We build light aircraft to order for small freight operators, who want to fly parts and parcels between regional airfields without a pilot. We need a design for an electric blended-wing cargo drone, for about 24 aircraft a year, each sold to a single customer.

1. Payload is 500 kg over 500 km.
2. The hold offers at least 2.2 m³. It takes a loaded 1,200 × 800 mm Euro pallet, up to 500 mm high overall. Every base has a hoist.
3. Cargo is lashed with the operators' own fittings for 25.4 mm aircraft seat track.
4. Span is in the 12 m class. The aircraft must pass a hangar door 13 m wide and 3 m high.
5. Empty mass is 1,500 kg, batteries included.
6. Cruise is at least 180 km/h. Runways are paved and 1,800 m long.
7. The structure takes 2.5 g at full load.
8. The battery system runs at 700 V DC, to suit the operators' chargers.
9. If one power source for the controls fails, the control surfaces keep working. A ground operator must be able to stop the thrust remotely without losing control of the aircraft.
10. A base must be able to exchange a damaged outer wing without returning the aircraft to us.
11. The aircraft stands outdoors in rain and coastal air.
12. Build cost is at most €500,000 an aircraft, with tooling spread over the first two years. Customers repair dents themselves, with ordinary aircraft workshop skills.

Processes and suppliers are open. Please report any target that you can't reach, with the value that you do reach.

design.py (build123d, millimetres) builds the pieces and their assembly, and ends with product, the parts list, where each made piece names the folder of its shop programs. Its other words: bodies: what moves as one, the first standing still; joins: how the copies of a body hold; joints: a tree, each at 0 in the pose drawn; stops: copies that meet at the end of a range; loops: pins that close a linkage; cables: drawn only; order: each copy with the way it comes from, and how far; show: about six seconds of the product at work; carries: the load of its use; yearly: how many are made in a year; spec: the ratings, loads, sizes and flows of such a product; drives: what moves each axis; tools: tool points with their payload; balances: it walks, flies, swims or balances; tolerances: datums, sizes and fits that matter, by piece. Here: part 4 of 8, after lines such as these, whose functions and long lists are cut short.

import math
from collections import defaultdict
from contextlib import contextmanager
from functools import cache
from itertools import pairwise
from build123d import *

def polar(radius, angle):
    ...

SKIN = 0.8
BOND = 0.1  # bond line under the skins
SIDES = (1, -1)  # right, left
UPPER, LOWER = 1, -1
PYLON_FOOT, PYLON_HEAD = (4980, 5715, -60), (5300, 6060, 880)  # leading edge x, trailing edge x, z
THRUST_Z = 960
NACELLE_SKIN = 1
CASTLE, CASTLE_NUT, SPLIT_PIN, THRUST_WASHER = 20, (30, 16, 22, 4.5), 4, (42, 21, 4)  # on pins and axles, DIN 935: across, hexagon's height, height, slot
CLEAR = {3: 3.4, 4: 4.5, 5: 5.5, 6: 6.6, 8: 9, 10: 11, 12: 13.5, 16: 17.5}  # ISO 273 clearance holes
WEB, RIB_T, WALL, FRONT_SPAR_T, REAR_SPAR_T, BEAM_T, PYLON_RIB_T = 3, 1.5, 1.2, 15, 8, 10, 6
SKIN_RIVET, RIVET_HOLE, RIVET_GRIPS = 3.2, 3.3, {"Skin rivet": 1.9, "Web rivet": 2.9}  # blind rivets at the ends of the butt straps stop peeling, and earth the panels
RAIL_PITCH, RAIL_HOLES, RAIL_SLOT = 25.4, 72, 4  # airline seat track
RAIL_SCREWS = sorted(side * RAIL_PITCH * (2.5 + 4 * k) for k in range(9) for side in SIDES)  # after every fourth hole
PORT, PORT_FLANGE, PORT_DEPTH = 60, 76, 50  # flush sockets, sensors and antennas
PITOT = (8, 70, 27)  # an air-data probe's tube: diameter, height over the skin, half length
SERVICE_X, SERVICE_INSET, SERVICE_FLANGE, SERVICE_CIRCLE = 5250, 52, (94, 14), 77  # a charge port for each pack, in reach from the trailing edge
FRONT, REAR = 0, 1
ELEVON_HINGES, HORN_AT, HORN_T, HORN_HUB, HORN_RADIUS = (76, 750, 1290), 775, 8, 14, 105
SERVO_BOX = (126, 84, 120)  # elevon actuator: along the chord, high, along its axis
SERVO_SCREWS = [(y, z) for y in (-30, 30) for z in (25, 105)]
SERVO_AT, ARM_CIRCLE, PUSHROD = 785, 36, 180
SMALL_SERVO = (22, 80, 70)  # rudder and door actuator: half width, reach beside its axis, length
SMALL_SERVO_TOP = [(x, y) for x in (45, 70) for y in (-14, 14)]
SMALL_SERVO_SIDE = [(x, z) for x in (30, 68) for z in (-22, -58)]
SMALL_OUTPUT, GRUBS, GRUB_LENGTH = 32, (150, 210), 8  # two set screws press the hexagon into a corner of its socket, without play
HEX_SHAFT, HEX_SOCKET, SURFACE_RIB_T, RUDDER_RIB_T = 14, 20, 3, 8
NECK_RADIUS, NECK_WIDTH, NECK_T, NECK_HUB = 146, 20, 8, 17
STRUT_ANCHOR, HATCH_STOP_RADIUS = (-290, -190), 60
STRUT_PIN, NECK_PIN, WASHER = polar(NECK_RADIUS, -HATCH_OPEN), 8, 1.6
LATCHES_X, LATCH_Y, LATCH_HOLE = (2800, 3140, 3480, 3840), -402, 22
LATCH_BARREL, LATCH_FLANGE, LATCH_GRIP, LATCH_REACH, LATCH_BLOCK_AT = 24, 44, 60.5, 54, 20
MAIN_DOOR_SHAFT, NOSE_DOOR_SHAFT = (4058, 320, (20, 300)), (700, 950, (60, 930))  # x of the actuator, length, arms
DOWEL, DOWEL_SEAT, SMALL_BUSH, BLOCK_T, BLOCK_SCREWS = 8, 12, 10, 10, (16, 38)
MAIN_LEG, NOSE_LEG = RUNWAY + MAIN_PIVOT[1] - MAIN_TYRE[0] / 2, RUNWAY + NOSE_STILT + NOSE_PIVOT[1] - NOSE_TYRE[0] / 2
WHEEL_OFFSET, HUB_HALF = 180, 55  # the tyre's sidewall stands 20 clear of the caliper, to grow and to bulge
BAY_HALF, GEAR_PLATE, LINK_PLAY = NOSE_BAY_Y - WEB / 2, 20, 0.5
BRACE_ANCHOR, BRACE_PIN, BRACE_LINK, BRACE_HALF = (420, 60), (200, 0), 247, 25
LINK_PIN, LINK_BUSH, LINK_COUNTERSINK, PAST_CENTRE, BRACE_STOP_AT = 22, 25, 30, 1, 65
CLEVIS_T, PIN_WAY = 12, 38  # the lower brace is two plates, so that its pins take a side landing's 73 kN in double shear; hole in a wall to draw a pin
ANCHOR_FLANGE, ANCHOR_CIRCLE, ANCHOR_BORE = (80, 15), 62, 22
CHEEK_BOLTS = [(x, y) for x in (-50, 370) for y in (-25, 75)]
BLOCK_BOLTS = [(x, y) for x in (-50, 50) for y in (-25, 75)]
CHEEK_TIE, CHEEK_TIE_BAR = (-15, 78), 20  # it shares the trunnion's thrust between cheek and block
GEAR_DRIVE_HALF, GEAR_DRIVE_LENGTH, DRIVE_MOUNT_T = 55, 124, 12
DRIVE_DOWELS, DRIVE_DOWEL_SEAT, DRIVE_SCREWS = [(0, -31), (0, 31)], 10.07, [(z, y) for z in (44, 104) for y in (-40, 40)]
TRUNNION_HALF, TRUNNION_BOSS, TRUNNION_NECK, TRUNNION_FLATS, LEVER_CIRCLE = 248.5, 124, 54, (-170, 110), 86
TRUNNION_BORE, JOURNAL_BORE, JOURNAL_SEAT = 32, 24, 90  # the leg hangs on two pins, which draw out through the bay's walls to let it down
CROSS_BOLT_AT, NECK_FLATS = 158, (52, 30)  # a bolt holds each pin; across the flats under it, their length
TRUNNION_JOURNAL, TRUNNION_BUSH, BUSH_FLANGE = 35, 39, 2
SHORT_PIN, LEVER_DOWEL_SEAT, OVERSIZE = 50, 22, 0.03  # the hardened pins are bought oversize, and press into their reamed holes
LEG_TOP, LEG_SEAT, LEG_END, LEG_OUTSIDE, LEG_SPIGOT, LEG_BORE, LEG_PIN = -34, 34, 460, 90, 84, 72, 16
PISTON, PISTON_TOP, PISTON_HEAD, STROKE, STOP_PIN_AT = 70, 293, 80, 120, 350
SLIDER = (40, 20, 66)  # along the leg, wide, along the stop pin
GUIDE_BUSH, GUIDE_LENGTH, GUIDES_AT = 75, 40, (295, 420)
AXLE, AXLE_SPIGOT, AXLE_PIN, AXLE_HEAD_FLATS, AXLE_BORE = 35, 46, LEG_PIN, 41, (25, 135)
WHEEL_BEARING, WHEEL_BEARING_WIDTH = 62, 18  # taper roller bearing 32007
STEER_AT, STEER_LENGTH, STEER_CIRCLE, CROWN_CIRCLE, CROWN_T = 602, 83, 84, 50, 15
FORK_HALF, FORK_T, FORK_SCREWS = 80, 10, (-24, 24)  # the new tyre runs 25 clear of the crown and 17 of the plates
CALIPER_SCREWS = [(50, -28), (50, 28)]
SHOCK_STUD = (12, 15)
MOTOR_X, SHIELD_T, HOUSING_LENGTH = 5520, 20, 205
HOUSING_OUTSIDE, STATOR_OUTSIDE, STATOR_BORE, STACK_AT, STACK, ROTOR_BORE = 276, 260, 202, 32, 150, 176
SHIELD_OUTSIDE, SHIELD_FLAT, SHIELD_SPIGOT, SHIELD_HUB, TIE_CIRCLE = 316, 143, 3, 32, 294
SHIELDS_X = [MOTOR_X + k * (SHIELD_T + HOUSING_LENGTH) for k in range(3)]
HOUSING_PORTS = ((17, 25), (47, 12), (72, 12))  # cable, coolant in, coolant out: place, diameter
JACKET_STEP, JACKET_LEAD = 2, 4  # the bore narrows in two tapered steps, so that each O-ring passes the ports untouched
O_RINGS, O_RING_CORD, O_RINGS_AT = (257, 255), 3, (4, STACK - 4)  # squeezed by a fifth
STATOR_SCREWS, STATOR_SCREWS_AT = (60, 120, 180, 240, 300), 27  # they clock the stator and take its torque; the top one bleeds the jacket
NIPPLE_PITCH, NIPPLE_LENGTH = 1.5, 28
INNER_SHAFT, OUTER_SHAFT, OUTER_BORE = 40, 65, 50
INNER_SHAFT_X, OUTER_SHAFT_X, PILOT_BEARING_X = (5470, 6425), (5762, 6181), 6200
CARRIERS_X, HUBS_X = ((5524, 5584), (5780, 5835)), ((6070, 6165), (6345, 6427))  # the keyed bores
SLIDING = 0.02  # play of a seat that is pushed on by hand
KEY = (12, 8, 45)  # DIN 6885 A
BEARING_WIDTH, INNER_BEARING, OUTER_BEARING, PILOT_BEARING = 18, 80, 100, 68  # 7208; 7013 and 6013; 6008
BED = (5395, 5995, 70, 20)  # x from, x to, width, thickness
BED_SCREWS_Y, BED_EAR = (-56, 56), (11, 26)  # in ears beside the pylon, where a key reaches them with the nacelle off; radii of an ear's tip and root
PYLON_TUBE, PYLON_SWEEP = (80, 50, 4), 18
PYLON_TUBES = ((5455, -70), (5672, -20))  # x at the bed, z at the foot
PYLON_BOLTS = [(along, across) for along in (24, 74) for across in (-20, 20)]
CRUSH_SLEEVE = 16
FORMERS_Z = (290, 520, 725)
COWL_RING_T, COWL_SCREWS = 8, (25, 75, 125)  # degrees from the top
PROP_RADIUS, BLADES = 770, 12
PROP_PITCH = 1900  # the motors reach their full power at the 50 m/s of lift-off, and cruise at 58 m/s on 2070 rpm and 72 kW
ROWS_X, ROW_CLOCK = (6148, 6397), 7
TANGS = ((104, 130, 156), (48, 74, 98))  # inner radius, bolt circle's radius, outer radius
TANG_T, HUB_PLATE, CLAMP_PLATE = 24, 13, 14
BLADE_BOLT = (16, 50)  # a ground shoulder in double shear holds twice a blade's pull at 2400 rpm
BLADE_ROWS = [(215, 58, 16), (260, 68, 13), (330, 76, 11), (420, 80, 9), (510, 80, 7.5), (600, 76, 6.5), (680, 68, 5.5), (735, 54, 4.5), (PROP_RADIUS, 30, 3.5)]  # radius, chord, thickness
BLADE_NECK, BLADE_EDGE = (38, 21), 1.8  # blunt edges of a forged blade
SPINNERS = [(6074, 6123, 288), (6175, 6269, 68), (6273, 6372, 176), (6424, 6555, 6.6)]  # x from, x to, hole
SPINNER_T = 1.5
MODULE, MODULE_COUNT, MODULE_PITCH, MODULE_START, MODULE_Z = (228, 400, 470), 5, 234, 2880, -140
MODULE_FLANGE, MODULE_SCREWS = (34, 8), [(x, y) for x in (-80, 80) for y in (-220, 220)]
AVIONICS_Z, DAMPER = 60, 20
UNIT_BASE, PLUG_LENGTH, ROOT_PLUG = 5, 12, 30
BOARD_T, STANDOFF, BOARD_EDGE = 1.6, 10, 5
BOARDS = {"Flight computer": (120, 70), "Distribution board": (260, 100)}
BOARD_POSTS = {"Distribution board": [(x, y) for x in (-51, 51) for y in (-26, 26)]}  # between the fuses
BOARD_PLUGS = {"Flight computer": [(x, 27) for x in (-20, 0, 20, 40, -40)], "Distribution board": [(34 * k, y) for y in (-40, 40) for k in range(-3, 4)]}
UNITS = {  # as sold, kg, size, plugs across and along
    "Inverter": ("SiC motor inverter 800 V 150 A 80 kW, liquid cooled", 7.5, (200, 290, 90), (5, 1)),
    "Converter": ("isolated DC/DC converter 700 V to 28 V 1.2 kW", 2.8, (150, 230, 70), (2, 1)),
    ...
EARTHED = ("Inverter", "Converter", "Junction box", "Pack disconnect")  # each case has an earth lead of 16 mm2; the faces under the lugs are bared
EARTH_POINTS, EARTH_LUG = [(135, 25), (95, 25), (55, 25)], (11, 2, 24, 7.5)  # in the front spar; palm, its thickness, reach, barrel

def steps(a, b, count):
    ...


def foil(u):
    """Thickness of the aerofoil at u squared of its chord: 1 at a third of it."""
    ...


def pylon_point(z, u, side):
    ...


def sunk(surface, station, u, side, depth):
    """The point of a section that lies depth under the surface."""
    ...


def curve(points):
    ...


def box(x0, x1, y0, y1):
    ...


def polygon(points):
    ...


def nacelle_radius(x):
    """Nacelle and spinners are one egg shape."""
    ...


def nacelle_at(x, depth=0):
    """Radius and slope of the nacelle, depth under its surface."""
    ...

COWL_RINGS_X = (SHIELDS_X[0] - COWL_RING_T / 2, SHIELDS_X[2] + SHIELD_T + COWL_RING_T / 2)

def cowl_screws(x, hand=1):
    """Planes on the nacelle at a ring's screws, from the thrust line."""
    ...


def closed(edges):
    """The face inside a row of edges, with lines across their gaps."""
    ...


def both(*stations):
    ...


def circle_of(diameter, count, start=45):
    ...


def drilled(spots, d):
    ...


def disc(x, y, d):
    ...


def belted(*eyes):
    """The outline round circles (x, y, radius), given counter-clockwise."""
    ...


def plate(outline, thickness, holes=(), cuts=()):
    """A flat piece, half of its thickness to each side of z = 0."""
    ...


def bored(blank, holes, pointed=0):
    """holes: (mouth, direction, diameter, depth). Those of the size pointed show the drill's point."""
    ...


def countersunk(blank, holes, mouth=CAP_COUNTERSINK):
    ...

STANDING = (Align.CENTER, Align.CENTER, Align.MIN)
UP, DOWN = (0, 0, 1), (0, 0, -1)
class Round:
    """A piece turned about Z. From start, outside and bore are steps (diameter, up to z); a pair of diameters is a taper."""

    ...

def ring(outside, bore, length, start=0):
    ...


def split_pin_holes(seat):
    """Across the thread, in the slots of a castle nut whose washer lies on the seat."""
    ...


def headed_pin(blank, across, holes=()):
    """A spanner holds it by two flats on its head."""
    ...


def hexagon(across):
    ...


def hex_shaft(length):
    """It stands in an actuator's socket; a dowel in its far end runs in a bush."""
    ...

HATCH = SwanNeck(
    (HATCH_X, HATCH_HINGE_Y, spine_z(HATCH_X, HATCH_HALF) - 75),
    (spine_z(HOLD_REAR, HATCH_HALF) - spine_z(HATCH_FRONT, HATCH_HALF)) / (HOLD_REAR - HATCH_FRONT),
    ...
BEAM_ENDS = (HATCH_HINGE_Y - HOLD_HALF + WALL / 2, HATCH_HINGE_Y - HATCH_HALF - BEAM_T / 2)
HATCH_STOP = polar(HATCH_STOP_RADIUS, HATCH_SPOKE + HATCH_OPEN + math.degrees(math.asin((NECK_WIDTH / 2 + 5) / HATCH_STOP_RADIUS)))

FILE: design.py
def make_hatch_rear_arm():
    return HATCH.arm(REAR)


def make_main_door_shaft():
    return hex_shaft(MAIN_DOOR_SHAFT[1])


def make_nose_door_shaft():
    return hex_shaft(NOSE_DOOR_SHAFT[1])


def block_holes():
    return [((-SMALL_SERVO[0], -y, 0), (1, 0, 0), 5, 11) for y in BLOCK_SCREWS]


def make_door_bearing_block():
    return bored(plate(polygon(box(-SMALL_SERVO[0], 13, -48, 14)), BLOCK_T, [(0, 0, SMALL_BUSH)]), block_holes())


def make_hinge_beam():
    """From the hold's wall to the coaming: it carries the hatch's pivot, stop and gas strut."""
    wall, coaming = BEAM_ENDS
    outline = polygon([(wall, -215), (-275, -215), (20, -35), (coaming, -35), (coaming, 45), (-5, 20), (-110, -55), (-280, -135), (wall, -135)])
    return plate(outline, NECK_T, drilled([(0, 0), HATCH_STOP, STRUT_ANCHOR], 6))


# ---------------------------------------------------------------- landing gear

CHEEK_Z = BAY_HALF - GEAR_PLATE  # inner face of a cheek
BRACE_Z = CHEEK_Z - ANCHOR_FLANGE[1] - LINK_PLAY - GEAR_PLATE / 2  # lever and brace lie in one plane, on the -Z side
LEVER_Z = BRACE_Z - GEAR_PLATE / 2  # the lever's seat
SHOULDER_Z = CHEEK_Z - BUSH_FLANGE - LINK_PLAY
JOURNAL = TRUNNION_JOURNAL - 0.03
TRUNNION = Round(
    -SHOULDER_Z,
    [(TRUNNION_NECK, -LEVER_Z), (TRUNNION_BOSS, 55), ((TRUNNION_BOSS, TRUNNION_NECK), TRUNNION_FLATS[1]), (TRUNNION_NECK, SHOULDER_Z)],
    [(TRUNNION_JOURNAL + SLIDING, JOURNAL_SEAT - SHOULDER_Z), (TRUNNION_BORE, SHOULDER_Z - JOURNAL_SEAT), (TRUNNION_JOURNAL + SLIDING, SHOULDER_Z)],
)
TRUNNION_PIN = Round(SHOULDER_Z - JOURNAL_SEAT + 1, [(JOURNAL, TRUNNION_HALF)], [(JOURNAL_BORE, TRUNNION_HALF)], 1)
ANCHOR_PIN = Round(1 - GEAR_PLATE, [(TRUNNION_BUSH - SLIDING, 0), ANCHOR_FLANGE, (JOURNAL, ANCHOR_FLANGE[1] + GEAR_PLATE)], [(ANCHOR_BORE, ANCHOR_FLANGE[1] + GEAR_PLATE)])
LINK_GRIP = GEAR_PLATE + 2 * (LINK_PLAY + CLEVIS_T)
LINK_BOLT = Round(0, [(LINK_COUNTERSINK - 2, 1), ((LINK_COUNTERSINK - 2, LINK_PIN - 0.04), 4), (LINK_PIN - 0.04, LINK_GRIP), (CASTLE, LINK_GRIP + 29)])
LEG_CYLINDER = Round(LEG_TOP, [(LEG_SPIGOT + 0.09, LEG_SEAT), (LEG_OUTSIDE, LEG_END)], [(LEG_BORE, GUIDES_AT[0]), (GUIDE_BUSH, LEG_END)])
MAIN_PISTON = Round(PISTON_TOP, [(PISTON - 0.05, MAIN_LEG - 70), (PISTON_HEAD, MAIN_LEG + 40)])
NOSE_PISTON = Round(PISTON_TOP, [(PISTON - 0.05, STEER_AT - 12), (100, STEER_AT)])
AXLE_FLAT = PISTON / 2
AXLE_FLANGE = AXLE_FLAT + 10
MAIN_AXLE = Round(-32, [(AXLE_SPIGOT + 0.08, AXLE_FLAT), (136, AXLE_FLANGE), (AXLE_SPIGOT, WHEEL_OFFSET - HUB_HALF), (AXLE - SLIDING, WHEEL_OFFSET + HUB_HALF - 3), (CASTLE, WHEEL_OFFSET + HUB_HALF + 30)])
NOSE_AXLE = Round(-FORK_HALF - FORK_T - 6, [(46, -FORK_HALF - FORK_T), (AXLE - SLIDING, FORK_HALF + FORK_T - 2), (CASTLE, FORK_HALF + FORK_T + 30)])
CROWN_AT = STEER_AT + STEER_LENGTH
BEARING_SPACER = Round(WHEEL_BEARING_WIDTH - HUB_HALF, [(42, HUB_HALF - WHEEL_BEARING_WIDTH)], [(AXLE + 0.5, HUB_HALF - WHEEL_BEARING_WIDTH)])
ANCHOR_SCREWS = circle_of(ANCHOR_CIRCLE, 6, 30)
LEVER_SCREWS, LEVER_DOWELS, STEER_SCREWS = circle_of(LEVER_CIRCLE, 4), circle_of(LEVER_CIRCLE, 4, 0), circle_of(STEER_CIRCLE, 8)
MOUNT_SCREWS = [(LEVER_Z - CHEEK_Z - GEAR_PLATE / 2, y) for _, y in DRIVE_SCREWS[:2]]

# With the gear down the actuator takes the brace past its centre, onto a stop pin, and brakes it there
LOCKED = (Vector(BRACE_PIN).rotate(Axis.Z, -90) - BRACE_ANCHOR).normalized().rotate(Axis.Z, PAST_CENTRE)
BRACE_STOP = tuple(LOCKED * BRACE_STOP_AT + LOCKED.rotate(Axis.Z, 90) * (BRACE_HALF + 8) + BRACE_ANCHOR)[:2]


def face_holes(spots, z, way, d, depth):
    return [((x, y, z), (0, 0, way), d, depth) for x, y in spots]


def cheek_holes():
    return [((BRACE_ANCHOR[0] + GEAR_DRIVE_HALF, BRACE_ANCHOR[1] + y, 0), (-1, 0, 0), 10, 21) for _, y in MOUNT_SCREWS]

def make_gear_cheek():
    (left, low), (_, high), (right, _) = CHEEK_BOLTS[:3]
    end, middle, edge = BRACE_ANCHOR[0] + GEAR_DRIVE_HALF, BRACE_ANCHOR[1], 18
    top, bottom = middle + GEAR_DRIVE_HALF, middle - GEAR_DRIVE_HALF
    outline = polygon([(left - edge, low - edge), (right + edge, low - edge), (end, bottom), (end, top), (right + 50, top), (right, high + edge), (left - edge, high + edge)])
    windows = [belted((72, 25, 42), (100, 25, 42)), disc(BRACE_PIN[0], 16, 70), disc(295, 25, 56)]
    holes = [*drilled([(0, 0), BRACE_ANCHOR], TRUNNION_BUSH), (*CHEEK_TIE, CLEAR[10]), (*BRACE_STOP, LEG_PIN), *drilled(CHEEK_BOLTS, 10)]
    return countersunk(bored(plate(outline, GEAR_PLATE, holes, windows), cheek_holes()), anchor_screw_holes())


def anchor_screw_holes():
    """Countersunk from both faces, so that one cheek serves on the right and on the left."""
    spots = [(BRACE_ANCHOR[0] + x, BRACE_ANCHOR[1] + y) for x, y in ANCHOR_SCREWS]
    return [hole for way in SIDES for hole in face_holes(spots, -way * GEAR_PLATE / 2, way, CLEAR[8], GEAR_PLATE / 2)]


def anchor_holes():
    return face_holes(ANCHOR_SCREWS, 0, 1, 8, ANCHOR_FLANGE[1])


def make_anchor_pin():
    """The upper brace turns on it. Its spigot takes the shear, its bolted flange the moment."""
    return bored(ANCHOR_PIN.part(), anchor_holes())


def make_trunnion_block():
    corners = [BLOCK_BOLTS[k] for k in (0, 2, 3, 1)]
    holes = [(0, 0, TRUNNION_BUSH), (*CHEEK_TIE, CLEAR[10]), *drilled(BLOCK_BOLTS, 10), *((x, 32, 40) for x in both(36))]
    return plate(belted(*((x, y, 16) for x, y in corners)), GEAR_PLATE, holes)


def cross_bolt_holes(*sides):
    return [((-LEG_SEAT, 0, side * CROSS_BOLT_AT), (1, 0, 0), CLEAR[8], 2 * LEG_SEAT) for side in sides]


def make_trunnion_pin():
    return bored(TRUNNION_PIN.part(), cross_bolt_holes(1))


def cheek_tie_holes():
    return [((0, 0, side * CHEEK_Z), (0, 0, -side), 10, 30) for side in SIDES]


def make_cheek_tie():
    return bored(ring(CHEEK_TIE_BAR, 0, 2 * CHEEK_Z, -CHEEK_Z), cheek_tie_holes())


def make_gear_lever():
    holes = [(0, 0, TRUNNION_NECK + 0.6), *drilled(LEVER_SCREWS, CLEAR[8]), *drilled(LEVER_DOWELS, LEG_PIN), (*BRACE_PIN, LINK_BUSH), (110, 0, 36)]
    return plate(belted((0, 0, TRUNNION_BOSS / 2), (*BRACE_PIN, BRACE_HALF)), GEAR_PLATE, holes)


def spanner_holes():
    return face_holes(circle_of(14, 2), 0, 1, 4, 4)


def make_upper_brace():
    outline = [disc(0, 0, 84), belted((0, 0, BRACE_HALF), (BRACE_LINK, 0, BRACE_HALF))]
    return plate(outline, GEAR_PLATE, [(0, 0, TRUNNION_BUSH), (BRACE_LINK, 0, LINK_BUSH), *drilled(DRIVE_DOWELS, 10)])


def clevis_holes():
    return face_holes([(0, 0), (BRACE_LINK, 0)], -CLEVIS_T / 2, 1, LINK_PIN, CLEVIS_T)


def make_lower_brace():
    """The pins' heads lie flush in it, to pass the cheek."""
    return countersunk(plate(belted((0, 0, BRACE_HALF), (BRACE_LINK, 0, BRACE_HALF)), CLEVIS_T), clevis_holes(), LINK_COUNTERSINK)


def make_brace_pin():
    return bored(LINK_BOLT.part(), spanner_holes() + split_pin_holes(LINK_GRIP), 4)


def make_actuator_mount():
    outline = polygon(box(LEVER_Z - BAY_HALF + LINK_PLAY, GEAR_DRIVE_LENGTH, *both(-GEAR_DRIVE_HALF)))
    return plate(outline, DRIVE_MOUNT_T, [*drilled(MOUNT_SCREWS, CLEAR[10]), *drilled(DRIVE_SCREWS, CLEAR[8]), (78, 0, 60)])


def trunnion_holes():
    cross_hole = (0, -TRUNNION_BOSS / 2 - 1, 0), (0, 1, 0), LEG_PIN, TRUNNION_BOSS + 2
    return [cross_hole, *cross_bolt_holes(*SIDES), *face_holes(LEVER_SCREWS, -LEVER_Z, 1, 8, 14), *face_holes(LEVER_DOWELS, -LEVER_Z, 1, LEG_PIN, LEVER_DOWEL_SEAT + 2)]


def make_trunnion():
    with BuildPart() as part:
        add(TRUNNION.part())
        with Locations(*[(x, 0, TRUNNION_FLATS[0]) for x in both(LEG_SEAT + 15)]):
            Box(30, 120, TRUNNION_FLATS[1] - TRUNNION_FLATS[0], align=STANDING, mode=Mode.SUBTRACT)
        with Locations(*[(x, 0, CROSS_BOLT_AT) for x in both(NECK_FLATS[0] / 2 + 5)]):
            Box(10, TRUNNION_NECK, NECK_FLATS[1], mode=Mode.SUBTRACT)
        Cylinder(LEG_SPIGOT / 2, 120, rotation=(0, 90, 0), mode=Mode.SUBTRACT)
    return bored(part.part, trunnion_holes(), LEG_PIN)


def cylinder_holes():
    return [((-LEG_OUTSIDE / 2 - 1, 0, 0), (1, 0, 0), LEG_PIN, LEG_OUTSIDE + 2), ((0, -LEG_OUTSIDE / 2 - 1, STOP_PIN_AT), (0, 1, 0), LEG_PIN, LEG_OUTSIDE + 2)]


def make_leg_cylinder():
    return bored(LEG_CYLINDER.part(), cylinder_holes())


def slider_holes():
    return face_holes([(0, 0)], SLIDER[2] / 2, -1, LEG_PIN, SLIDER[2])


def make_slider():
    with BuildPart() as part:
        with BuildSketch():
            SlotOverall(*SLIDER[:2])
        extrude(amount=SLIDER[2] / 2, both=True)
    return bored(part.part, slider_holes())


def piston_holes():
    return [((0, 0, PISTON_TOP), UP, SHOCK_STUD[0], SHOCK_STUD[1] + 4)]


def piston(blank):
    """The slider on the stop pin runs in its slot, ends the stroke and keeps it from turning."""
    with BuildPart() as part:
        add(blank.part())
        with BuildSketch(Plane.XZ):
            with Locations((0, STOP_PIN_AT + STROKE / 2)):
                SlotOverall(STROKE + SLIDER[0] + 0.1, SLIDER[1] + 0.1, rotation=90)
        extrude(amount=PISTON, both=True, mode=Mode.SUBTRACT)
    return bored(part.part, piston_holes())


def axle_pin_holes():
    """The pin takes the brake's torque."""
    return [((0, -PISTON_HEAD / 2 - 1, MAIN_LEG), (0, 1, 0), AXLE_PIN, PISTON_HEAD + 2)]


def make_main_piston():
    with BuildPart() as part:
        add(piston(MAIN_PISTON))
        with Locations((AXLE_FLAT + 10, 0, MAIN_LEG)):
            Box(20, PISTON_HEAD, 2 * PISTON_HEAD, mode=Mode.SUBTRACT)
        with Locations((0, 0, MAIN_LEG)):
            Cylinder(AXLE_SPIGOT / 2, 2 * PISTON_HEAD, rotation=(0, 90, 0), mode=Mode.SUBTRACT)
    return bored(part.part, axle_pin_holes())


def nose_piston_holes():
    return face_holes(STEER_SCREWS, STEER_AT, -1, CLEAR[6], 12)


def axle_holes():
    pin = (-AXLE_SPIGOT / 2 - 1, 0, 0), (1, 0, 0), AXLE_PIN, AXLE_SPIGOT + 2
    return [pin, *face_holes(CALIPER_SCREWS, AXLE_FLAT, 1, 10, AXLE_FLANGE - AXLE_FLAT), *split_pin_holes(WHEEL_OFFSET + HUB_HALF), ((0, 0, MAIN_AXLE.start), UP, *AXLE_BORE)]


def crown_holes():
    return [((x, side * FORK_HALF, 0), (0, -side, 0), 8, 22) for x in FORK_SCREWS for side in SIDES]


def make_nose_piston():
    return bored(piston(NOSE_PISTON), nose_piston_holes())


def make_main_axle():
    return bored(MAIN_AXLE.part(), axle_holes(), AXLE_BORE[0])


def make_nose_axle():
    return headed_pin(NOSE_AXLE, AXLE_HEAD_FLATS, split_pin_holes(FORK_HALF + FORK_T))


def make_bearing_spacer():
    """Faced to its wheel, it sets the play of the taper bearings and takes the nut's squeeze."""
    return BEARING_SPACER.part()


def crown_screw_holes():
    return face_holes(circle_of(CROWN_CIRCLE, 4), CROWN_T / 2, -1, CLEAR[8], CROWN_T)


def make_fork_crown():
    return countersunk(bored(plate(polygon(box(-40, 40, -FORK_HALF, FORK_HALF)), CROWN_T), crown_holes()), crown_screw_holes())


def make_fork_plate():
    top = CROWN_AT + CROWN_T / 2 - NOSE_LEG
    return plate(belted((top + 3, -27, 16), (0, 0, 32), (top + 3, 27, 16)), FORK_T, [(0, 0, AXLE + 0.3), *((top, y, CLEAR[8]) for y in FORK_SCREWS)])


SPACERS = {  # outside, bore, length
    "Axle spacer": (44, 36, FORK_HALF - HUB_HALF),
    "Strut spacer": (14, 9, NECK_T + WASHER),
    "Crush sleeve": (CRUSH_SLEEVE, CLEAR[10], PYLON_TUBE[1]),
    "Long shaft spacer": (47, 41, PILOT_BEARING_X - CARRIERS_X[0][1]),
    "Short shaft spacer": (47, 41, HUBS_X[1][0] - PILOT_BEARING_X - 15),
}


def make_axle_spacer():
    return ring(*SPACERS["Axle spacer"])


def make_strut_spacer():
    return ring(*SPACERS["Strut spacer"])


# ---------------------------------------------------------------- pylon, motor and propeller

BED_Z = THRUST_Z - SHIELD_FLAT - BED[3]  # underside of the motor's bed


def pylon_plane(tube):
    """Under the bed, Z up along a spar of the pylon."""
    return Plane((PYLON_TUBES[tube][0], 0, BED_Z), Vector(1, 0, 0).rotate(Axis.Y, PYLON_SWEEP), Vector(UP).rotate(Axis.Y, PYLON_SWEEP))


def pylon_length(tube):
    return round((BED_Z - PYLON_TUBES[tube][1]) / math.cos(math.radians(PYLON_SWEEP)))


def pylon_holes(tube):
    return [((across, -PYLON_TUBE[1] / 2, along - pylon_length(tube)), (0, 1, 0), CRUSH_SLEEVE, PYLON_TUBE[1]) for along, across in PYLON_BOLTS]


def pylon_bolts(tube):
    return [pylon_plane(tube).from_local_coords(mouth) for mouth, *_ in pylon_holes(tube)]


def pylon_spar(tube):
    chord, width, wall = PYLON_TUBE
    with BuildPart() as part:
        with BuildSketch(Plane.XY.offset(-pylon_length(tube))):
            Rectangle(chord, width)
            Rectangle(chord - 2 * wall, width - 2 * wall, mode=Mode.SUBTRACT)
        extrude(amount=pylon_length(tube) + chord)
        split(bisect_by=Plane.XY.rotated((0, -PYLON_SWEEP, 0)), keep=Keep.BOTTOM)
    return bored(part.part, pylon_holes(tube))


def make_crush_sleeve():
    return ring(*SPACERS["Crush sleeve"])


def make_front_pylon_spar():
    return pylon_spar(FRONT)


def make_rear_pylon_spar():
    return pylon_spar(REAR)


def down_pylon(x, z):
    """What starts at x under the bed and follows the pylon's sweep is here at the height z."""
    return x - (BED_Z - z) * math.tan(math.radians(PYLON_SWEEP))


def former(z):
    """It slides over the spars and carries the pylon's skins; cables and hoses pass its slots."""
    chord, width, _ = PYLON_TUBE
    side = [Vector(tuple(sunk(pylon_point, z, u, LOWER, SKIN + BOND))[:2]) for u in steps(0.25, 0.93, 14)]
    lean = down_pylon(0, BED_Z + PYLON_RIB_T / 2)
    side = [p + Vector(math.copysign(lean, side[7].X - p.X), 0) for p in side]
    outline = closed([curve(side), curve([Vector(p.X, -p.Y) for p in side[::-1]])])
    half = chord / 2 / math.cos(math.radians(PYLON_SWEEP)) + lean + BOND
    tubes = [polygon(box(down_pylon(x, z) - half, down_pylon(x, z) + half, -width / 2 - BOND, width / 2 + BOND)) for x, _ in PYLON_TUBES]
    slots = [belted(*((down_pylon(x + SHIELD_T + at, z), 0, 16) for at in (8, HOUSING_PORTS[-1][0] - PYLON_RIB_T))) for x in SHIELDS_X[:2]]
    shift = Pos(-PYLON_FOOT[0], 0)
    return plate(shift * outline, PYLON_RIB_T, cuts=[shift * cut for cut in tubes + slots])


def make_lower_pylon_former():
    return former(FORMERS_Z[0])


def make_middle_pylon_former():
    return former(FORMERS_Z[1])


def make_upper_pylon_former():
    return former(FORMERS_Z[2])


def bed_holes():
    return face_holes([(x + SHIELD_T / 2 - BED[0], y) for x in SHIELDS_X for y in BED_SCREWS_Y], -BED[3] / 2, 1, CLEAR[8], BED[3])


def make_motor_bed():
    x0, x1, width, thickness = BED
    ears = [belted((x, 0, BED_EAR[1]), (x, y, BED_EAR[0])) for (x, y, _), *_ in bed_holes()]
    ways = [belted(*((x + SHIELD_T + at - x0, 0, d / 2 + 6) for at, d in HOUSING_PORTS[::2])) for x in SHIELDS_X[:2]]
    return countersunk(plate([polygon(box(0, x1 - x0, -width / 2, width / 2)), *ears], thickness, cuts=ways), bed_holes())


TIE_RODS = circle_of(TIE_CIRCLE, 6, 30)
JACKET_BORES = [STATOR_OUTSIDE + k * JACKET_STEP for k in (2, 1, 0)]  # the mouth, the first and the last O-ring
MOUTH_SPIGOT, SPIGOT = (d - 0.06 for d in JACKET_BORES[::2])
JACKET_TAPERS = [row for wide, narrow, at in zip(JACKET_BORES, JACKET_BORES[1:], O_RINGS_AT) for row in ((wide, STACK_AT + at - O_RING_CORD - JACKET_LEAD), ((wide, narrow), STACK_AT + at - O_RING_CORD))]
MOTOR_HOUSING = Round(0, [(HOUSING_OUTSIDE, HOUSING_LENGTH)], [*JACKET_TAPERS, (STATOR_OUTSIDE, STACK_AT + STACK), (STATOR_OUTSIDE - 6, STACK_AT + STACK + 5), (STATOR_OUTSIDE, HOUSING_LENGTH)])
MIDDLE_SHIELD = Round(-SHIELD_SPIGOT, [(SPIGOT, 0), (SHIELD_OUTSIDE, SHIELD_T), (MOUTH_SPIGOT, SHIELD_T + SHIELD_SPIGOT), (OUTER_BEARING + 18, 37)], [(230, 15), (OUTER_BEARING, 37)])


def end_shield(bearing):
    """Its hub holds a pair of angular-contact bearings."""
    inside, spigot = SHIELD_T + SHIELD_SPIGOT, MOUTH_SPIGOT if bearing == INNER_BEARING else SPIGOT
    return Round(-SHIELD_HUB, [(bearing + 32, 0), (SHIELD_OUTSIDE, SHIELD_T), (spigot, inside)], [(bearing, 2 * BEARING_WIDTH - SHIELD_HUB), (bearing - 10, 8), (230, inside)])


def cap_screws(bearing):
    return circle_of(bearing + 16, 4)


def shield_holes(bearing=0):
    holes = face_holes(TIE_RODS, 0, 1, CLEAR[8], SHIELD_T) + [((SHIELD_FLAT, y, SHIELD_T / 2), (-1, 0, 0), 8, 17) for y in BED_SCREWS_Y]
    return holes + (face_holes(cap_screws(bearing), -SHIELD_HUB, 1, 5, 12) if bearing else [])


def shield(blank, bearing=0):
    with BuildPart() as part:
        add(blank.part())
        split(bisect_by=Plane.YZ.offset(SHIELD_FLAT), keep=Keep.BOTTOM)  # its foot on the bed
    return bored(part.part, shield_holes(bearing))


def housing_holes():
    return [((HOUSING_OUTSIDE / 2 + 1, 0, at), (-1, 0, 0), d, 14) for at, d in HOUSING_PORTS]


def stator_screw_holes(z, d, depth):
    return [((*polar(HOUSING_OUTSIDE / 2, a), z), (*polar(-1, a), 0), d, depth) for a in STATOR_SCREWS]


def make_front_shield():
    return shield(end_shield(INNER_BEARING), INNER_BEARING)


def make_middle_shield():
    return shield(MIDDLE_SHIELD)


def make_rear_shield():
    return shield(end_shield(OUTER_BEARING), OUTER_BEARING)


def make_motor_housing():
    return bored(MOTOR_HOUSING.part(), housing_holes() + stator_screw_holes(STACK_AT + STATOR_SCREWS_AT, 6, 8))


CAP_T, SEAL_CAP_T, SEAL = 16, 26, (75, 95, 10)
RESOLVER, REAR_RESOLVER = (40, 76, 12), (75, 106, 12)  # bore, outside, width
RESOLVER_CAP = Round(0, [(INNER_BEARING + 32, CAP_T)], [(INNER_BEARING - 10, 4), (RESOLVER[1], CAP_T)])
SEAL_CAP = Round(0, [(OUTER_BEARING + 32, SEAL_CAP_T)], [(OUTER_BEARING - 10, 4), (SEAL[1], SEAL_CAP_T - REAR_RESOLVER[2]), (REAR_RESOLVER[1], SEAL_CAP_T)])
SLEEVE_X = SHIELDS_X[2] + SHIELD_T + SHIELD_HUB
SEAL_SLEEVE = Round(0, [(SEAL[0], HUBS_X[0][0] - SLEEVE_X)], [(OUTER_SHAFT + 0.1, HUBS_X[0][0] - SLEEVE_X)])


def cap_holes(bearing, thickness=CAP_T):
    return face_holes(cap_screws(bearing), thickness, -1, CLEAR[5], thickness)


def make_resolver_cap():
    return bored(RESOLVER_CAP.part(), cap_holes(INNER_BEARING))


def make_seal_cap():
    return bored(SEAL_CAP.part(), cap_holes(OUTER_BEARING, SEAL_CAP_T))


def make_seal_sleeve():
    return SEAL_SLEEVE.part()


def cowl_ring_radius(end):
    return min(nacelle_at(COWL_RINGS_X[end] + x, NACELLE_SKIN + BOND)[0] for x in both(COWL_RING_T / 2))


def cowl_ring_holes(end):
    own = Plane((COWL_RINGS_X[end], 0, 0), DOWN, (1, 0, 0))
    screws = [screw for hand in SIDES for screw in cowl_screws(COWL_RINGS_X[end], hand)]
    return [(own.to_local_coords(screw.origin), own.to_local_coords(own.origin - screw.z_dir), 4, 12) for screw in screws]


def cowl_ring(end):
    foot = polygon(box(SHIELD_FLAT - 3, 300, -200, 200))
    return bored(plate(disc(0, 0, 2 * cowl_ring_radius(end)), COWL_RING_T, [(0, 0, 264), *drilled(TIE_RODS, CLEAR[8])], [foot]), cowl_ring_holes(end))


def make_front_cowl_ring():
    return cowl_ring(FRONT)


def make_rear_cowl_ring():
    return cowl_ring(REAR)


SHAFTS = (INNER_SHAFT, OUTER_SHAFT)  # of the front and the rear motor; they carry the rear and the front row
SHAFTS_X = (INNER_SHAFT_X, OUTER_SHAFT_X)


def keys_at(motor):
    return [sum(seat) / 2 - SHAFTS_X[motor][0] for seat in (CARRIERS_X[motor], HUBS_X[1 - motor])]


def keyed_shaft(blank, motor):
    width, height, length = KEY
    with BuildPart() as part:
        add(blank)
        with BuildSketch(Plane.YZ.offset(SHAFTS[motor] / 2 - height / 2)):
            with Locations(*[(0, z) for z in keys_at(motor)]):
                SlotOverall(length, width, rotation=90)
        extrude(amount=height, mode=Mode.SUBTRACT)
    return part.part


def keyed_bore(blank, d):
    with BuildPart() as part:
        add(blank.part())
        Box(d / 2 + KEY[1] / 2 + 0.3, KEY[0] + 0.04, 1000, align=(Align.MIN, Align.CENTER, Align.CENTER), mode=Mode.SUBTRACT)
    return part.part


INNER_LENGTH = INNER_SHAFT_X[1] - INNER_SHAFT_X[0]
SOLID_SHAFT = Round(0, [(INNER_SHAFT, CARRIERS_X[0][0] - INNER_SHAFT_X[0]), (INNER_SHAFT - SLIDING, INNER_LENGTH)], chamfer=0)  # only the thrust bearings' seat is tight
HOLLOW_SHAFT = Round(
    0,
    [(d, x - OUTER_SHAFT_X[0]) for d, x in ((OUTER_SHAFT, CARRIERS_X[1][1]), (75, SLEEVE_X - 2 * BEARING_WIDTH), (OUTER_SHAFT, HUBS_X[0][1] - 5), (60, OUTER_SHAFT_X[1]))],
    [(OUTER_BORE, OUTER_SHAFT_X[1] - OUTER_SHAFT_X[0])],
)


SHAFT_SCREWS = circle_of(22, 3, 0)


def inner_shaft_holes():
    return [*face_holes(SHAFT_SCREWS, 0, 1, 8, 14), ((0, 0, INNER_LENGTH), DOWN, 16, 28)]


def make_inner_shaft():
    return bored(keyed_shaft(SOLID_SHAFT.part(), FRONT), inner_shaft_holes())


def make_outer_shaft():
    return keyed_shaft(HOLLOW_SHAFT.part(), REAR)


def make_long_shaft_spacer():
    return ring(*SPACERS["Long shaft spacer"])


def make_short_shaft_spacer():
    return ring(*SPACERS["Short shaft spacer"])


def make_shaft_washer():
    return plate(disc(0, 0, 52), 6, drilled(SHAFT_SCREWS, CLEAR[8]))


def carrier(motor):
    """Drum for a rotor's magnet ring, from its keyed bore."""
    start, end = CARRIERS_X[motor]
    stack = SHIELDS_X[motor] + SHIELD_T + STACK_AT - start
    outside = [(SHAFTS[motor] + 15, stack - 6), (ROTOR_BORE + 10, stack), (ROTOR_BORE, stack + STACK)]
    return Round(0, outside, [(SHAFTS[motor] + SLIDING, end - start), (ROTOR_BORE - 12, stack + STACK)])


def make_front_rotor_carrier():
    return keyed_bore(carrier(FRONT), INNER_SHAFT)


def make_rear_rotor_carrier():
    return keyed_bore(carrier(REAR), OUTER_SHAFT)


def rim(row, z):
    return round(2 * nacelle_radius(ROWS_X[row] + z))


def hub(row):
    """The blades' tangs lie on its flange, round its pilot; z = 0 is their middle."""
    start, end = (x - ROWS_X[row] for x in HUBS_X[row])
    d, face = SHAFTS[1 - row], -TANG_T / 2
    outside = [(d + 22, face - HUB_PLATE), (rim(row, face - HUB_PLATE / 2), face), (2 * TANGS[row][0] - 2.06, end)]
    return Round(start, outside, [(d + SLIDING * (row == FRONT), end)])


def clamp_plate(row):
    face, pilot = TANG_T / 2, 2 * TANGS[row][0] - 2
    back, boss = face + CLAMP_PLATE, SPINNERS[1][1] - SPINNER_T - ROWS_X[FRONT]
    if row == REAR:
        return Round(face, [(rim(row, face + CLAMP_PLATE / 2), back)], [(pilot, back)])
    return Round(face, [(rim(row, face + CLAMP_PLATE / 2), back), (96, boss)], [(pilot, face + 6), (84, OUTER_SHAFT_X[1] + 2 - ROWS_X[FRONT]), (PILOT_BEARING, boss)])


def blade_bolts(row):
    return circle_of(2 * TANGS[row][1], BLADES, ROW_CLOCK)


def hub_holes(row):
    return face_holes(blade_bolts(row), -TANG_T / 2, -1, BLADE_BOLT[0], HUB_PLATE)


SPINNER_SCREWS = circle_of(82, 3, 0)


def clamp_holes(row):
    boss = face_holes(SPINNER_SCREWS, clamp_plate(row).end, -1, 5, 12) if row == FRONT else []
    return face_holes(blade_bolts(row), TANG_T / 2, 1, BLADE_BOLT[0], CLAMP_PLATE) + boss


def make_front_hub():
    return bored(keyed_bore(hub(FRONT), OUTER_SHAFT), hub_holes(FRONT))


def make_rear_hub():
    return bored(keyed_bore(hub(REAR), INNER_SHAFT), hub_holes(REAR))


def make_front_clamp_plate():
    return bored(clamp_plate(FRONT).part(), clamp_holes(FRONT))


def make_rear_clamp_plate():
    return bored(clamp_plate(REAR).part(), clamp_holes(REAR))


SPINNER_POST = Round(-26, [(16, 0), (56, 8), (24, SPINNERS[3][1] - SPINNER_T - HUBS_X[1][1])])


def post_holes():
    return [((0, 0, SPINNER_POST.end), DOWN, 6, 17), ((-13, 0, 30), (1, 0, 0), 8.5, 26)]  # the spinner's screw, a tommy bar


def make_spinner_post():
    return bored(SPINNER_POST.part(), post_holes())


def blade_lines(row, side):
    """Back or face of a blade, X along it and Z aft. The two rows are of opposite hands."""
    lines = []
    for k, (radius, chord, thickness) in enumerate([(TANGS[row][2] - 5, *BLADE_NECK), (TANGS[row][2] + 6, *BLADE_NECK), *BLADE_ROWS]):
        pitch = math.atan(PROP_PITCH / (2 * math.pi * radius)) if k > 1 else 0
        spots = [(chord * math.cos(pitch) * (0.25 * u + 0.75 * u * u - 0.5), foil(u)) for u in steps(0, 1, 6)]
        on_chord = lambda y, off=0: Vector(radius, y * (1 - 2 * row), y * math.tan(pitch) + side * off / 2 / math.cos(pitch))
        curved = [on_chord(y, BLADE_EDGE + full * (thickness - BLADE_EDGE)) for y, full in spots]
        lines.append([on_chord(spots[0][0] - 0.15), *curved, on_chord(spots[-1][0] + 0.15)])
    return lines


def blade_side(points):
    """From the parting line at one edge to that at the other."""
    return [Edge.make_line(*points[:2]), curve(points[1:-1]), Edge.make_line(*points[-2:])]


def tang(row):
    """A twelfth of the ring between hub and clamp plate, with forging draft."""
    inner, _, outer = TANGS[row]
    slant = math.tan(math.pi / BLADES)
    corner = Vector(polar(outer, 180 / BLADES)) - Vector(0, 0.3)
    with BuildPart() as part:
        with BuildSketch():
            with BuildLine():
                ThreePointArc((corner.X, -corner.Y), (outer, 0), corner)
                Polyline(corner, (inner, inner * slant - 0.3), (inner, 0.3 - inner * slant), (corner.X, -corner.Y))
            make_face()
        extrude(amount=TANG_T / 2, both=True, taper=3)
    return part.part


def blade_holes(row):
    return face_holes([(TANGS[row][1], 0)], TANG_T / 2, -1, BLADE_BOLT[0], TANG_T)


def blade_forging(row):
    with BuildPart() as part:
        add(tang(row))
        loft([Face(Wire(blade_side(back) + blade_side(face[::-1]))) for back, face in zip(blade_lines(row, UPPER), blade_lines(row, LOWER))], ruled=True)
    return part.part


def make_front_propeller_blade():
    return bored(blade_forging(FRONT), blade_holes(FRONT))


def make_rear_propeller_blade():
    return bored(blade_forging(REAR), blade_holes(REAR))


def spinner_line(number, depth):
    """A spinner's corner and side as arcs (radius, z), depth under its outside; z runs forward from its small end."""
    front, rear, _ = SPINNERS[number]
    side = Edge.make_three_point_arc(*((nacelle_radius(x), rear - x) for x in (rear, 0.6 * rear + 0.4 * front, front)))
    way = lambda inset, z: math.degrees(math.asin((z - side.arc_center.Y) / (side.radius - inset)))
    corner = 3 * SPINNER_T
    first, last = way(corner, corner), way(SPINNER_T, rear - front)
    rounds = ((side.arc_center + polar(side.radius - corner, first), corner, -90, first), (side.arc_center, side.radius, first, last))
    return [Edge.make_three_point_arc(*(centre + polar(radius - depth, a) for a in steps(start, end, 2))) for centre, radius, start, end in rounds]


def spinner(number):
    outside, inside = spinner_line(number, 0), spinner_line(number, SPINNER_T)
    with BuildPart() as part:
        with BuildSketch(Plane.XZ):
            with BuildLine():
                add([*outside, *inside])
                Polyline(outside[0] @ 0, (0, 0), (0, SPINNER_T), inside[0] @ 0)
                Line(outside[1] @ 1, inside[1] @ 1)
            make_face()
        revolve(axis=Axis.Z)
        Cylinder(SPINNERS[number][2] / 2, 4 * SPINNER_T, mode=Mode.SUBTRACT)
    return part.part


def spinner_holes():
    return face_holes(SPINNER_SCREWS, 0, 1, CLEAR[5], SPINNER_T)


def make_front_spinner_ring():
    return spinner(0)


def make_middle_spinner_ring():
    return bored(spinner(1), spinner_holes())


def make_rear_spinner_ring():
    return spinner(2)


def make_spinner_cone():
    return spinner(3)


# ---------------------------------------------------------------- standard parts and bought units

PITCH = {3: 0.5, 4: 0.7, 5: 0.8, 6: 1, 8: 1.25, 10: 1.5, 12: 1.75, 16: 2, 20: 2.5, 24: 3, 30: 1.5, 60: 2}
HEADS = {3: 5.5, 4: 7, 5: 8.5, 6: 10, 8: 13, 10: 16, 12: 18, 16: 24}  # ISO 4762
SOCKETS = {3: 2.5, 4: 3, 5: 4, 6: 5, 8: 6, 10: 8, 12: 10, 16: 14}
SMALL_SOCKETS = {4: 2.5, 5: 3, 6: 4, 8: 5, 12: 8}  # ISO 7380, 10642 and 7379
LOCK_NUTS = {5: (8, 4.7, 6.2), 8: (13, 6.8, 9.2), 10: (16, 8.4, 11.4), 12: (18, 10.8, 14.4)}  # ISO 7040
WASHERS = {8: (16, 8.4, WASHER), 12: (24, 13, 2.5)}  # ISO 7089
SHOULDER_SCREWS = {8: (13, 5.5, 6, 11), 16: (24, 11, 12, 18)}  # ISO 7379: head, its height, thread, its length
ROD_END = (22, 9, 16, 12, 36, 16)  # ISO 12240-4 M8: eye, its width, ball, its width, length, thread
DAMPER_BODY, STRUT_TUBE, STRUT_ROD, STRUT_EYE = 170, 262, 250, 19.6


def socketed(outside, key, depth):
    """A screw from its outline (radius, z), tip first."""
    with BuildPart() as part:
        with BuildSketch(Plane.XZ):
            Polygon((0, outside[0][1]), *outside, (0, outside[-1][1]), align=None)
        revolve(axis=Axis.Z)
        extrude(Pos(0, 0, outside[-1][1]) * hexagon(key), amount=-depth, mode=Mode.SUBTRACT)
    return part.part


def make_blind_rivet(grip, d=SKIN_RIVET):
    """As set, in one piece with its mandrel"""
    return Round(-grip - d, [((1.1 * d, 1.45 * d), -grip - d / 2), (1.45 * d, -grip), (d, 0), (2.1 * d, 0.45), ((2.1 * d, d), 1.3)], chamfer=0).part()


def make_earth_lug():
    palm, thickness, reach, barrel = EARTH_LUG
    with BuildPart() as part:
        with BuildSketch():
            add(belted((0, 0, palm / 2), (reach / 2 + 2, 0, barrel / 2 + 0.5)))
            Circle(CLEAR[5] / 2, mode=Mode.SUBTRACT)
        extrude(amount=thickness)
        with BuildSketch(Plane.YZ.offset(reach / 2)), Locations((0, barrel / 2 + 0.2)):
            Circle(barrel / 2)
        extrude(amount=reach / 2)
    return part.part


def make_cap_screw(d, length):
    return socketed([(d / 2, -length), (d / 2, 0), (HEADS[d] / 2, 0), (HEADS[d] / 2, d)], SOCKETS[d], 0.55 * d)


def make_button_screw(d, length):
    head = (10.5 if d == 6 else 1.9 * d) / 2
    return socketed([(d / 2, -length), (d / 2, 0), (head, 0), (head, 0.1 * d), (0.75 * head, 0.38 * d), (0.4 * d, 0.55 * d)], SMALL_SOCKETS[d], 0.33 * d)


def make_countersunk_screw(d, length):
    return socketed([(d / 2, -length), (d / 2, -0.62 * d), (1.12 * d, 0)], SMALL_SOCKETS[d], 0.44 * d)


def make_set_screw(d, length):
    return socketed([(0.4 * d, -length), (d / 2, 0.1 * d - length), (d / 2, 0)], d / 2, 0.52 * d)


def make_shoulder_screw(d, length):
    head, height, size, thread = SHOULDER_SCREWS[d]
    outside = [(size / 2, -length - thread), (size / 2, -length), (d / 2 - 0.02, -length), (d / 2 - 0.02, 0), (head / 2, 0), (head / 2, height)]
    return socketed(outside, SMALL_SOCKETS[size], height / 2)


def make_nut(d, across, height, collar=0):
    with BuildPart() as part:
        extrude(hexagon(across), amount=height)
        if collar:
            Cylinder(0.45 * across, collar, align=STANDING)
        Cylinder(d / 2, 100, mode=Mode.SUBTRACT)
    return part.part


def make_castle_nut():
    across, body, height, slot = CASTLE_NUT
    with BuildPart() as part:
        add(make_nut(CASTLE, across, body, height))
        with Locations((0, 0, body)), PolarLocations(0, 3, 30, 180):
            Box(across, slot, height, align=STANDING, mode=Mode.SUBTRACT)
    return part.part


def make_split_pin():
    """Along Y, with its legs bent apart behind the nut. The two half-round wires are drawn as one"""
    crown, wire = 0.45 * CASTLE_NUT[0], SPLIT_PIN - 0.1
    with BuildPart() as part:
        Cylinder(wire / 2, 2 * crown + wire / 2, rotation=(90, 0, 0))
        with Locations((0, -crown - wire / 4)):
            Box(5 * SPLIT_PIN, wire / 2, wire - 0.3)
        with Locations((0, crown + 0.75 * SPLIT_PIN)):
            Cylinder(0.9 * SPLIT_PIN, wire - 0.3)
            Hole(0.45 * SPLIT_PIN)
    return part.part


def make_shaft_nut():
    with BuildPart() as part:  # KMK12
        add(ring(80, 60, 14))
        with PolarLocations(40, 4):
            Box(6, 7, 30, mode=Mode.SUBTRACT)
    return part.part


def make_hose_nipple():
    with BuildPart() as part:
        extrude(hexagon(17), amount=6)
        add(Round(-10, [(HOUSING_PORTS[1][1], 0), (8, 10), *(((9, 7.8), z) for z in steps(10, NIPPLE_LENGTH, 4)[1:])], chamfer=0).part())
        Hole(3)
    return part.part


def make_pull_out_dowel():
    return bored(ring(DOWEL, 0, 20), [((0, 0, 20), DOWN, 4.2, 8)])


def make_key():
    with BuildPart() as part:
        with BuildSketch():
            SlotOverall(KEY[2], KEY[0])
        extrude(amount=KEY[1] / 2, both=True)
    return part.part


def make_standoff():
    with BuildPart() as part:
        extrude(hexagon(5.5), amount=STANDOFF)
        add(ring(3, 0, 6, -6))
    return bored(part.part, [((0, 0, STANDOFF), DOWN, 3, 7)])

def make_seat_track():
    with BuildPart() as part:  # MS33601
        with BuildSketch(Plane.YZ):
            add(polygon(box(-17, 17, 0, 12)))
            add([polygon(box(-10.2, 10.2, 4.5, 8.5)), polygon(box(-5.4, 5.4, 8, 13))], mode=Mode.SUBTRACT)
        extrude(amount=RAIL_HOLES * RAIL_PITCH / 2, both=True)
        with Locations((0, 0, 10)), GridLocations(RAIL_PITCH, 0, RAIL_HOLES, 1):
            Cylinder(9.9, 6, mode=Mode.SUBTRACT)
        for width, depth, taper in ((13.5, 3.6, 45), (CLEAR[6], 5, 0)):  # countersunk slots
            with BuildSketch(Plane.XY.offset(4.5)), Locations(*[(x, 0) for x in RAIL_SCREWS]):
                SlotCenterToCenter(RAIL_SLOT, width)
            extrude(amount=-depth, taper=taper, mode=Mode.SUBTRACT)
    return part.part


def with_plugs(case, plugs, d=20):
    """plugs: (the middle of its face, its direction)."""
    with BuildPart() as part:
        add(case)
        with Locations(*[Plane(face, z_dir=-Vector(way)) for face, way in plugs]):
            Cylinder(d / 2, PLUG_LENGTH + 2, align=STANDING)
    return part.part


def cased(size, base, screws, hole):
    """A case with a lid, on a base with screw holes."""
    with BuildPart() as part:
        Box(*base, align=STANDING)
        with BuildSketch():
            RectangleRounded(size[0] - 3, size[1] - 3, 6)
        extrude(amount=size[2])
        with BuildSketch(Plane.XY.offset(size[2])):
            RectangleRounded(*size[:2], 7.5)
        extrude(amount=-6)
        with Locations(*screws):
            Hole(hole / 2)
    return part.part


def unit_screws(name):
    if name in BOARDS:
        return [(x, y) for x in both(BOARDS[name][0] / 2 - BOARD_EDGE) for y in both(BOARDS[name][1] / 2 - BOARD_EDGE)] + BOARD_POSTS.get(name, [])
    width, length, _ = UNITS[name][2]
    return [(x, y) for x in both(width / 2 - 10) for y in both(length / 2 + 8)]


def unit_plugs(name):
    if name in BOARDS:
        return [((x, y, BOARD_T), UP) for x, y in BOARD_PLUGS[name]]
    (width, length, height), (across, along) = UNITS[name][2:]
    if name == "Radiator":
        return [((-width / 2 - PLUG_LENGTH, 0, height * (k + 0.5) / across), (-1, 0, 0)) for k in range(across)]
    return [((width * ((i + 0.5) / across - 0.5), length * ((k + 0.5) / along - 0.5), height + PLUG_LENGTH), UP) for k in range(along) for i in range(across)]


def earth_holes(name):
    width, length, height = UNITS[name][2]
    return [((x, length / 2 - 22, height), DOWN, 5, 10) for x in both(width / 2 - 60)[: 1 + (name == "Junction box")] if name in EARTHED]


def make_unit(name):
    width, length, height = UNITS[name][2]
    with BuildPart() as part:
        add(cased((width, length, height), (width, length + 30, UNIT_BASE), unit_screws(name), CLEAR[5]))
        if name == "Radiator":  # air passes between its tubes
            with Locations(*[(0, 0, z) for z in steps(24, height - 24, 12)]):
                Box(width - 70, length, 11, mode=Mode.SUBTRACT)
    return bored(with_plugs(part.part, unit_plugs(name), 24 if width > 80 else 14), earth_holes(name))


MODULE_PLUGS = [((x, 0, -PLUG_LENGTH), DOWN) for x in (-60, 60, 0)]  # two poles, and the cell monitor's bus
ELEVON_PLUG = ((-SERVO_BOX[0] / 2 - PLUG_LENGTH, 0, SERVO_BOX[2] / 2), (-1, 0, 0))
SMALL_PLUG = ((SMALL_SERVO[1] + PLUG_LENGTH, 0, -SMALL_SERVO[2] / 2), (1, 0, 0))
GEAR_PLUG = ((-GEAR_DRIVE_HALF - PLUG_LENGTH, 0, 95), (-1, 0, 0))
STEER_PLUG = ((50 + PLUG_LENGTH - 1, 0, 30), (1, 0, 0))
CALIPER_BACK = 20
BRAKE_PLUG = ((100, 0, CALIPER_BACK - PLUG_LENGTH), DOWN)
PORT_PLUG = ((0, 0, -PORT_DEPTH - PLUG_LENGTH), DOWN)


def make_battery_module():
    return with_plugs(cased(MODULE, (MODULE[0], MODULE[1] + 2 * MODULE_FLANGE[0], MODULE_FLANGE[1]), MODULE_SCREWS, CLEAR[8]), MODULE_PLUGS, 28)


def make_flush_unit():
    return with_plugs(Round(-PORT_DEPTH, [(PORT, -3), (PORT_FLANGE, 0), (PORT - 1, 1.5)], chamfer=0).part(), [PORT_PLUG])


def make_air_data_sensor():
    d, height, reach = PITOT
    with BuildPart() as part:
        add(make_flush_unit())
        with BuildSketch():
            with Locations((reach / 2, 0)):
                SlotOverall(3 * d, d - 2)
        extrude(amount=height)
        with Locations((0, 0, height)):
            Cylinder(d / 2, 2 * reach, rotation=(0, 90, 0))
    return bored(part.part, [((-reach, 0, height), (1, 0, 0), d / 2, 20)])


def make_service_unit():
    outside, thickness = SERVICE_FLANGE
    case = with_plugs(Round(-PORT_DEPTH, [(PORT, -thickness), (outside, 0)]).part(), [PORT_PLUG])
    return countersunk(case, face_holes(circle_of(SERVICE_CIRCLE, 4), 0, -1, CLEAR[6], thickness), 13.5)


def make_smoke_sensor():
    return Round(0, [(36, 4), (70, 22), ((70, 40), 34)], chamfer=0).part()


def make_root_plug():
    return Round(-32, [(ROOT_PLUG, 0), (40, 3), (22, 30)], chamfer=0).part()


def make_damper():
    return bored(ring(DAMPER, 0, DAMPER), damper_holes())


def make_latch_body():
    return Round(-LATCH_GRIP + 1, [(LATCH_BARREL, -3), (LATCH_FLANGE, 0), (LATCH_HOLE - 0.6, SKIN)], [(10.1, -6), (16.1, SKIN)], 0).part()


def damper_holes():
    return [((0, 0, 0), UP, 6, 8), ((0, 0, DAMPER), DOWN, 6, 8)]


def make_latch_cam():
    with BuildPart() as part:
        add(socketed([(5, -LATCH_GRIP), (5, -6), (8, -6), (8, SKIN)], 8, 5))
        extrude(Pos(0, 0, -LATCH_GRIP) * belted((0, 0, 11), (LATCH_REACH - 7, 0, 7)), amount=-4)
    return part.part


def elevon_case_holes():
    return [((SERVO_BOX[0] / 2, y, z), (-1, 0, 0), 6, 14) for y, z in SERVO_SCREWS]


def elevon_output_holes():
    return face_holes(circle_of(ARM_CIRCLE, 4), HORN_AT + HORN_T / 2 - SERVO_AT, 1, 6, 14)


def make_elevon_actuator():
    with BuildPart() as part:
        Box(*SERVO_BOX, align=STANDING)
        fillet(part.edges().filter_by(Axis.Z), 6)
        Cylinder(25.05, 20, align=STANDING, mode=Mode.SUBTRACT)
    return bored(with_plugs(part.part, [ELEVON_PLUG], 26), elevon_case_holes())


def make_elevon_actuator_output():
    return bored(Round(HORN_AT + HORN_T / 2 - SERVO_AT, [(50, 20)]).part(), elevon_output_holes())


def small_case_holes():
    sides = [((x, side * SMALL_SERVO[0], z), (0, -side, 0), 5, 12) for x, z in SMALL_SERVO_SIDE for side in SIDES]
    return sides + face_holes(SMALL_SERVO_TOP, 0, -1, 5, 12)


def grub_holes(radius=SMALL_OUTPUT / 2, d=6):
    return [((*polar(radius, a), -HEX_SOCKET / 2), (*polar(-1, a), 0), d, radius - HEX_SHAFT / 2) for a in GRUBS]
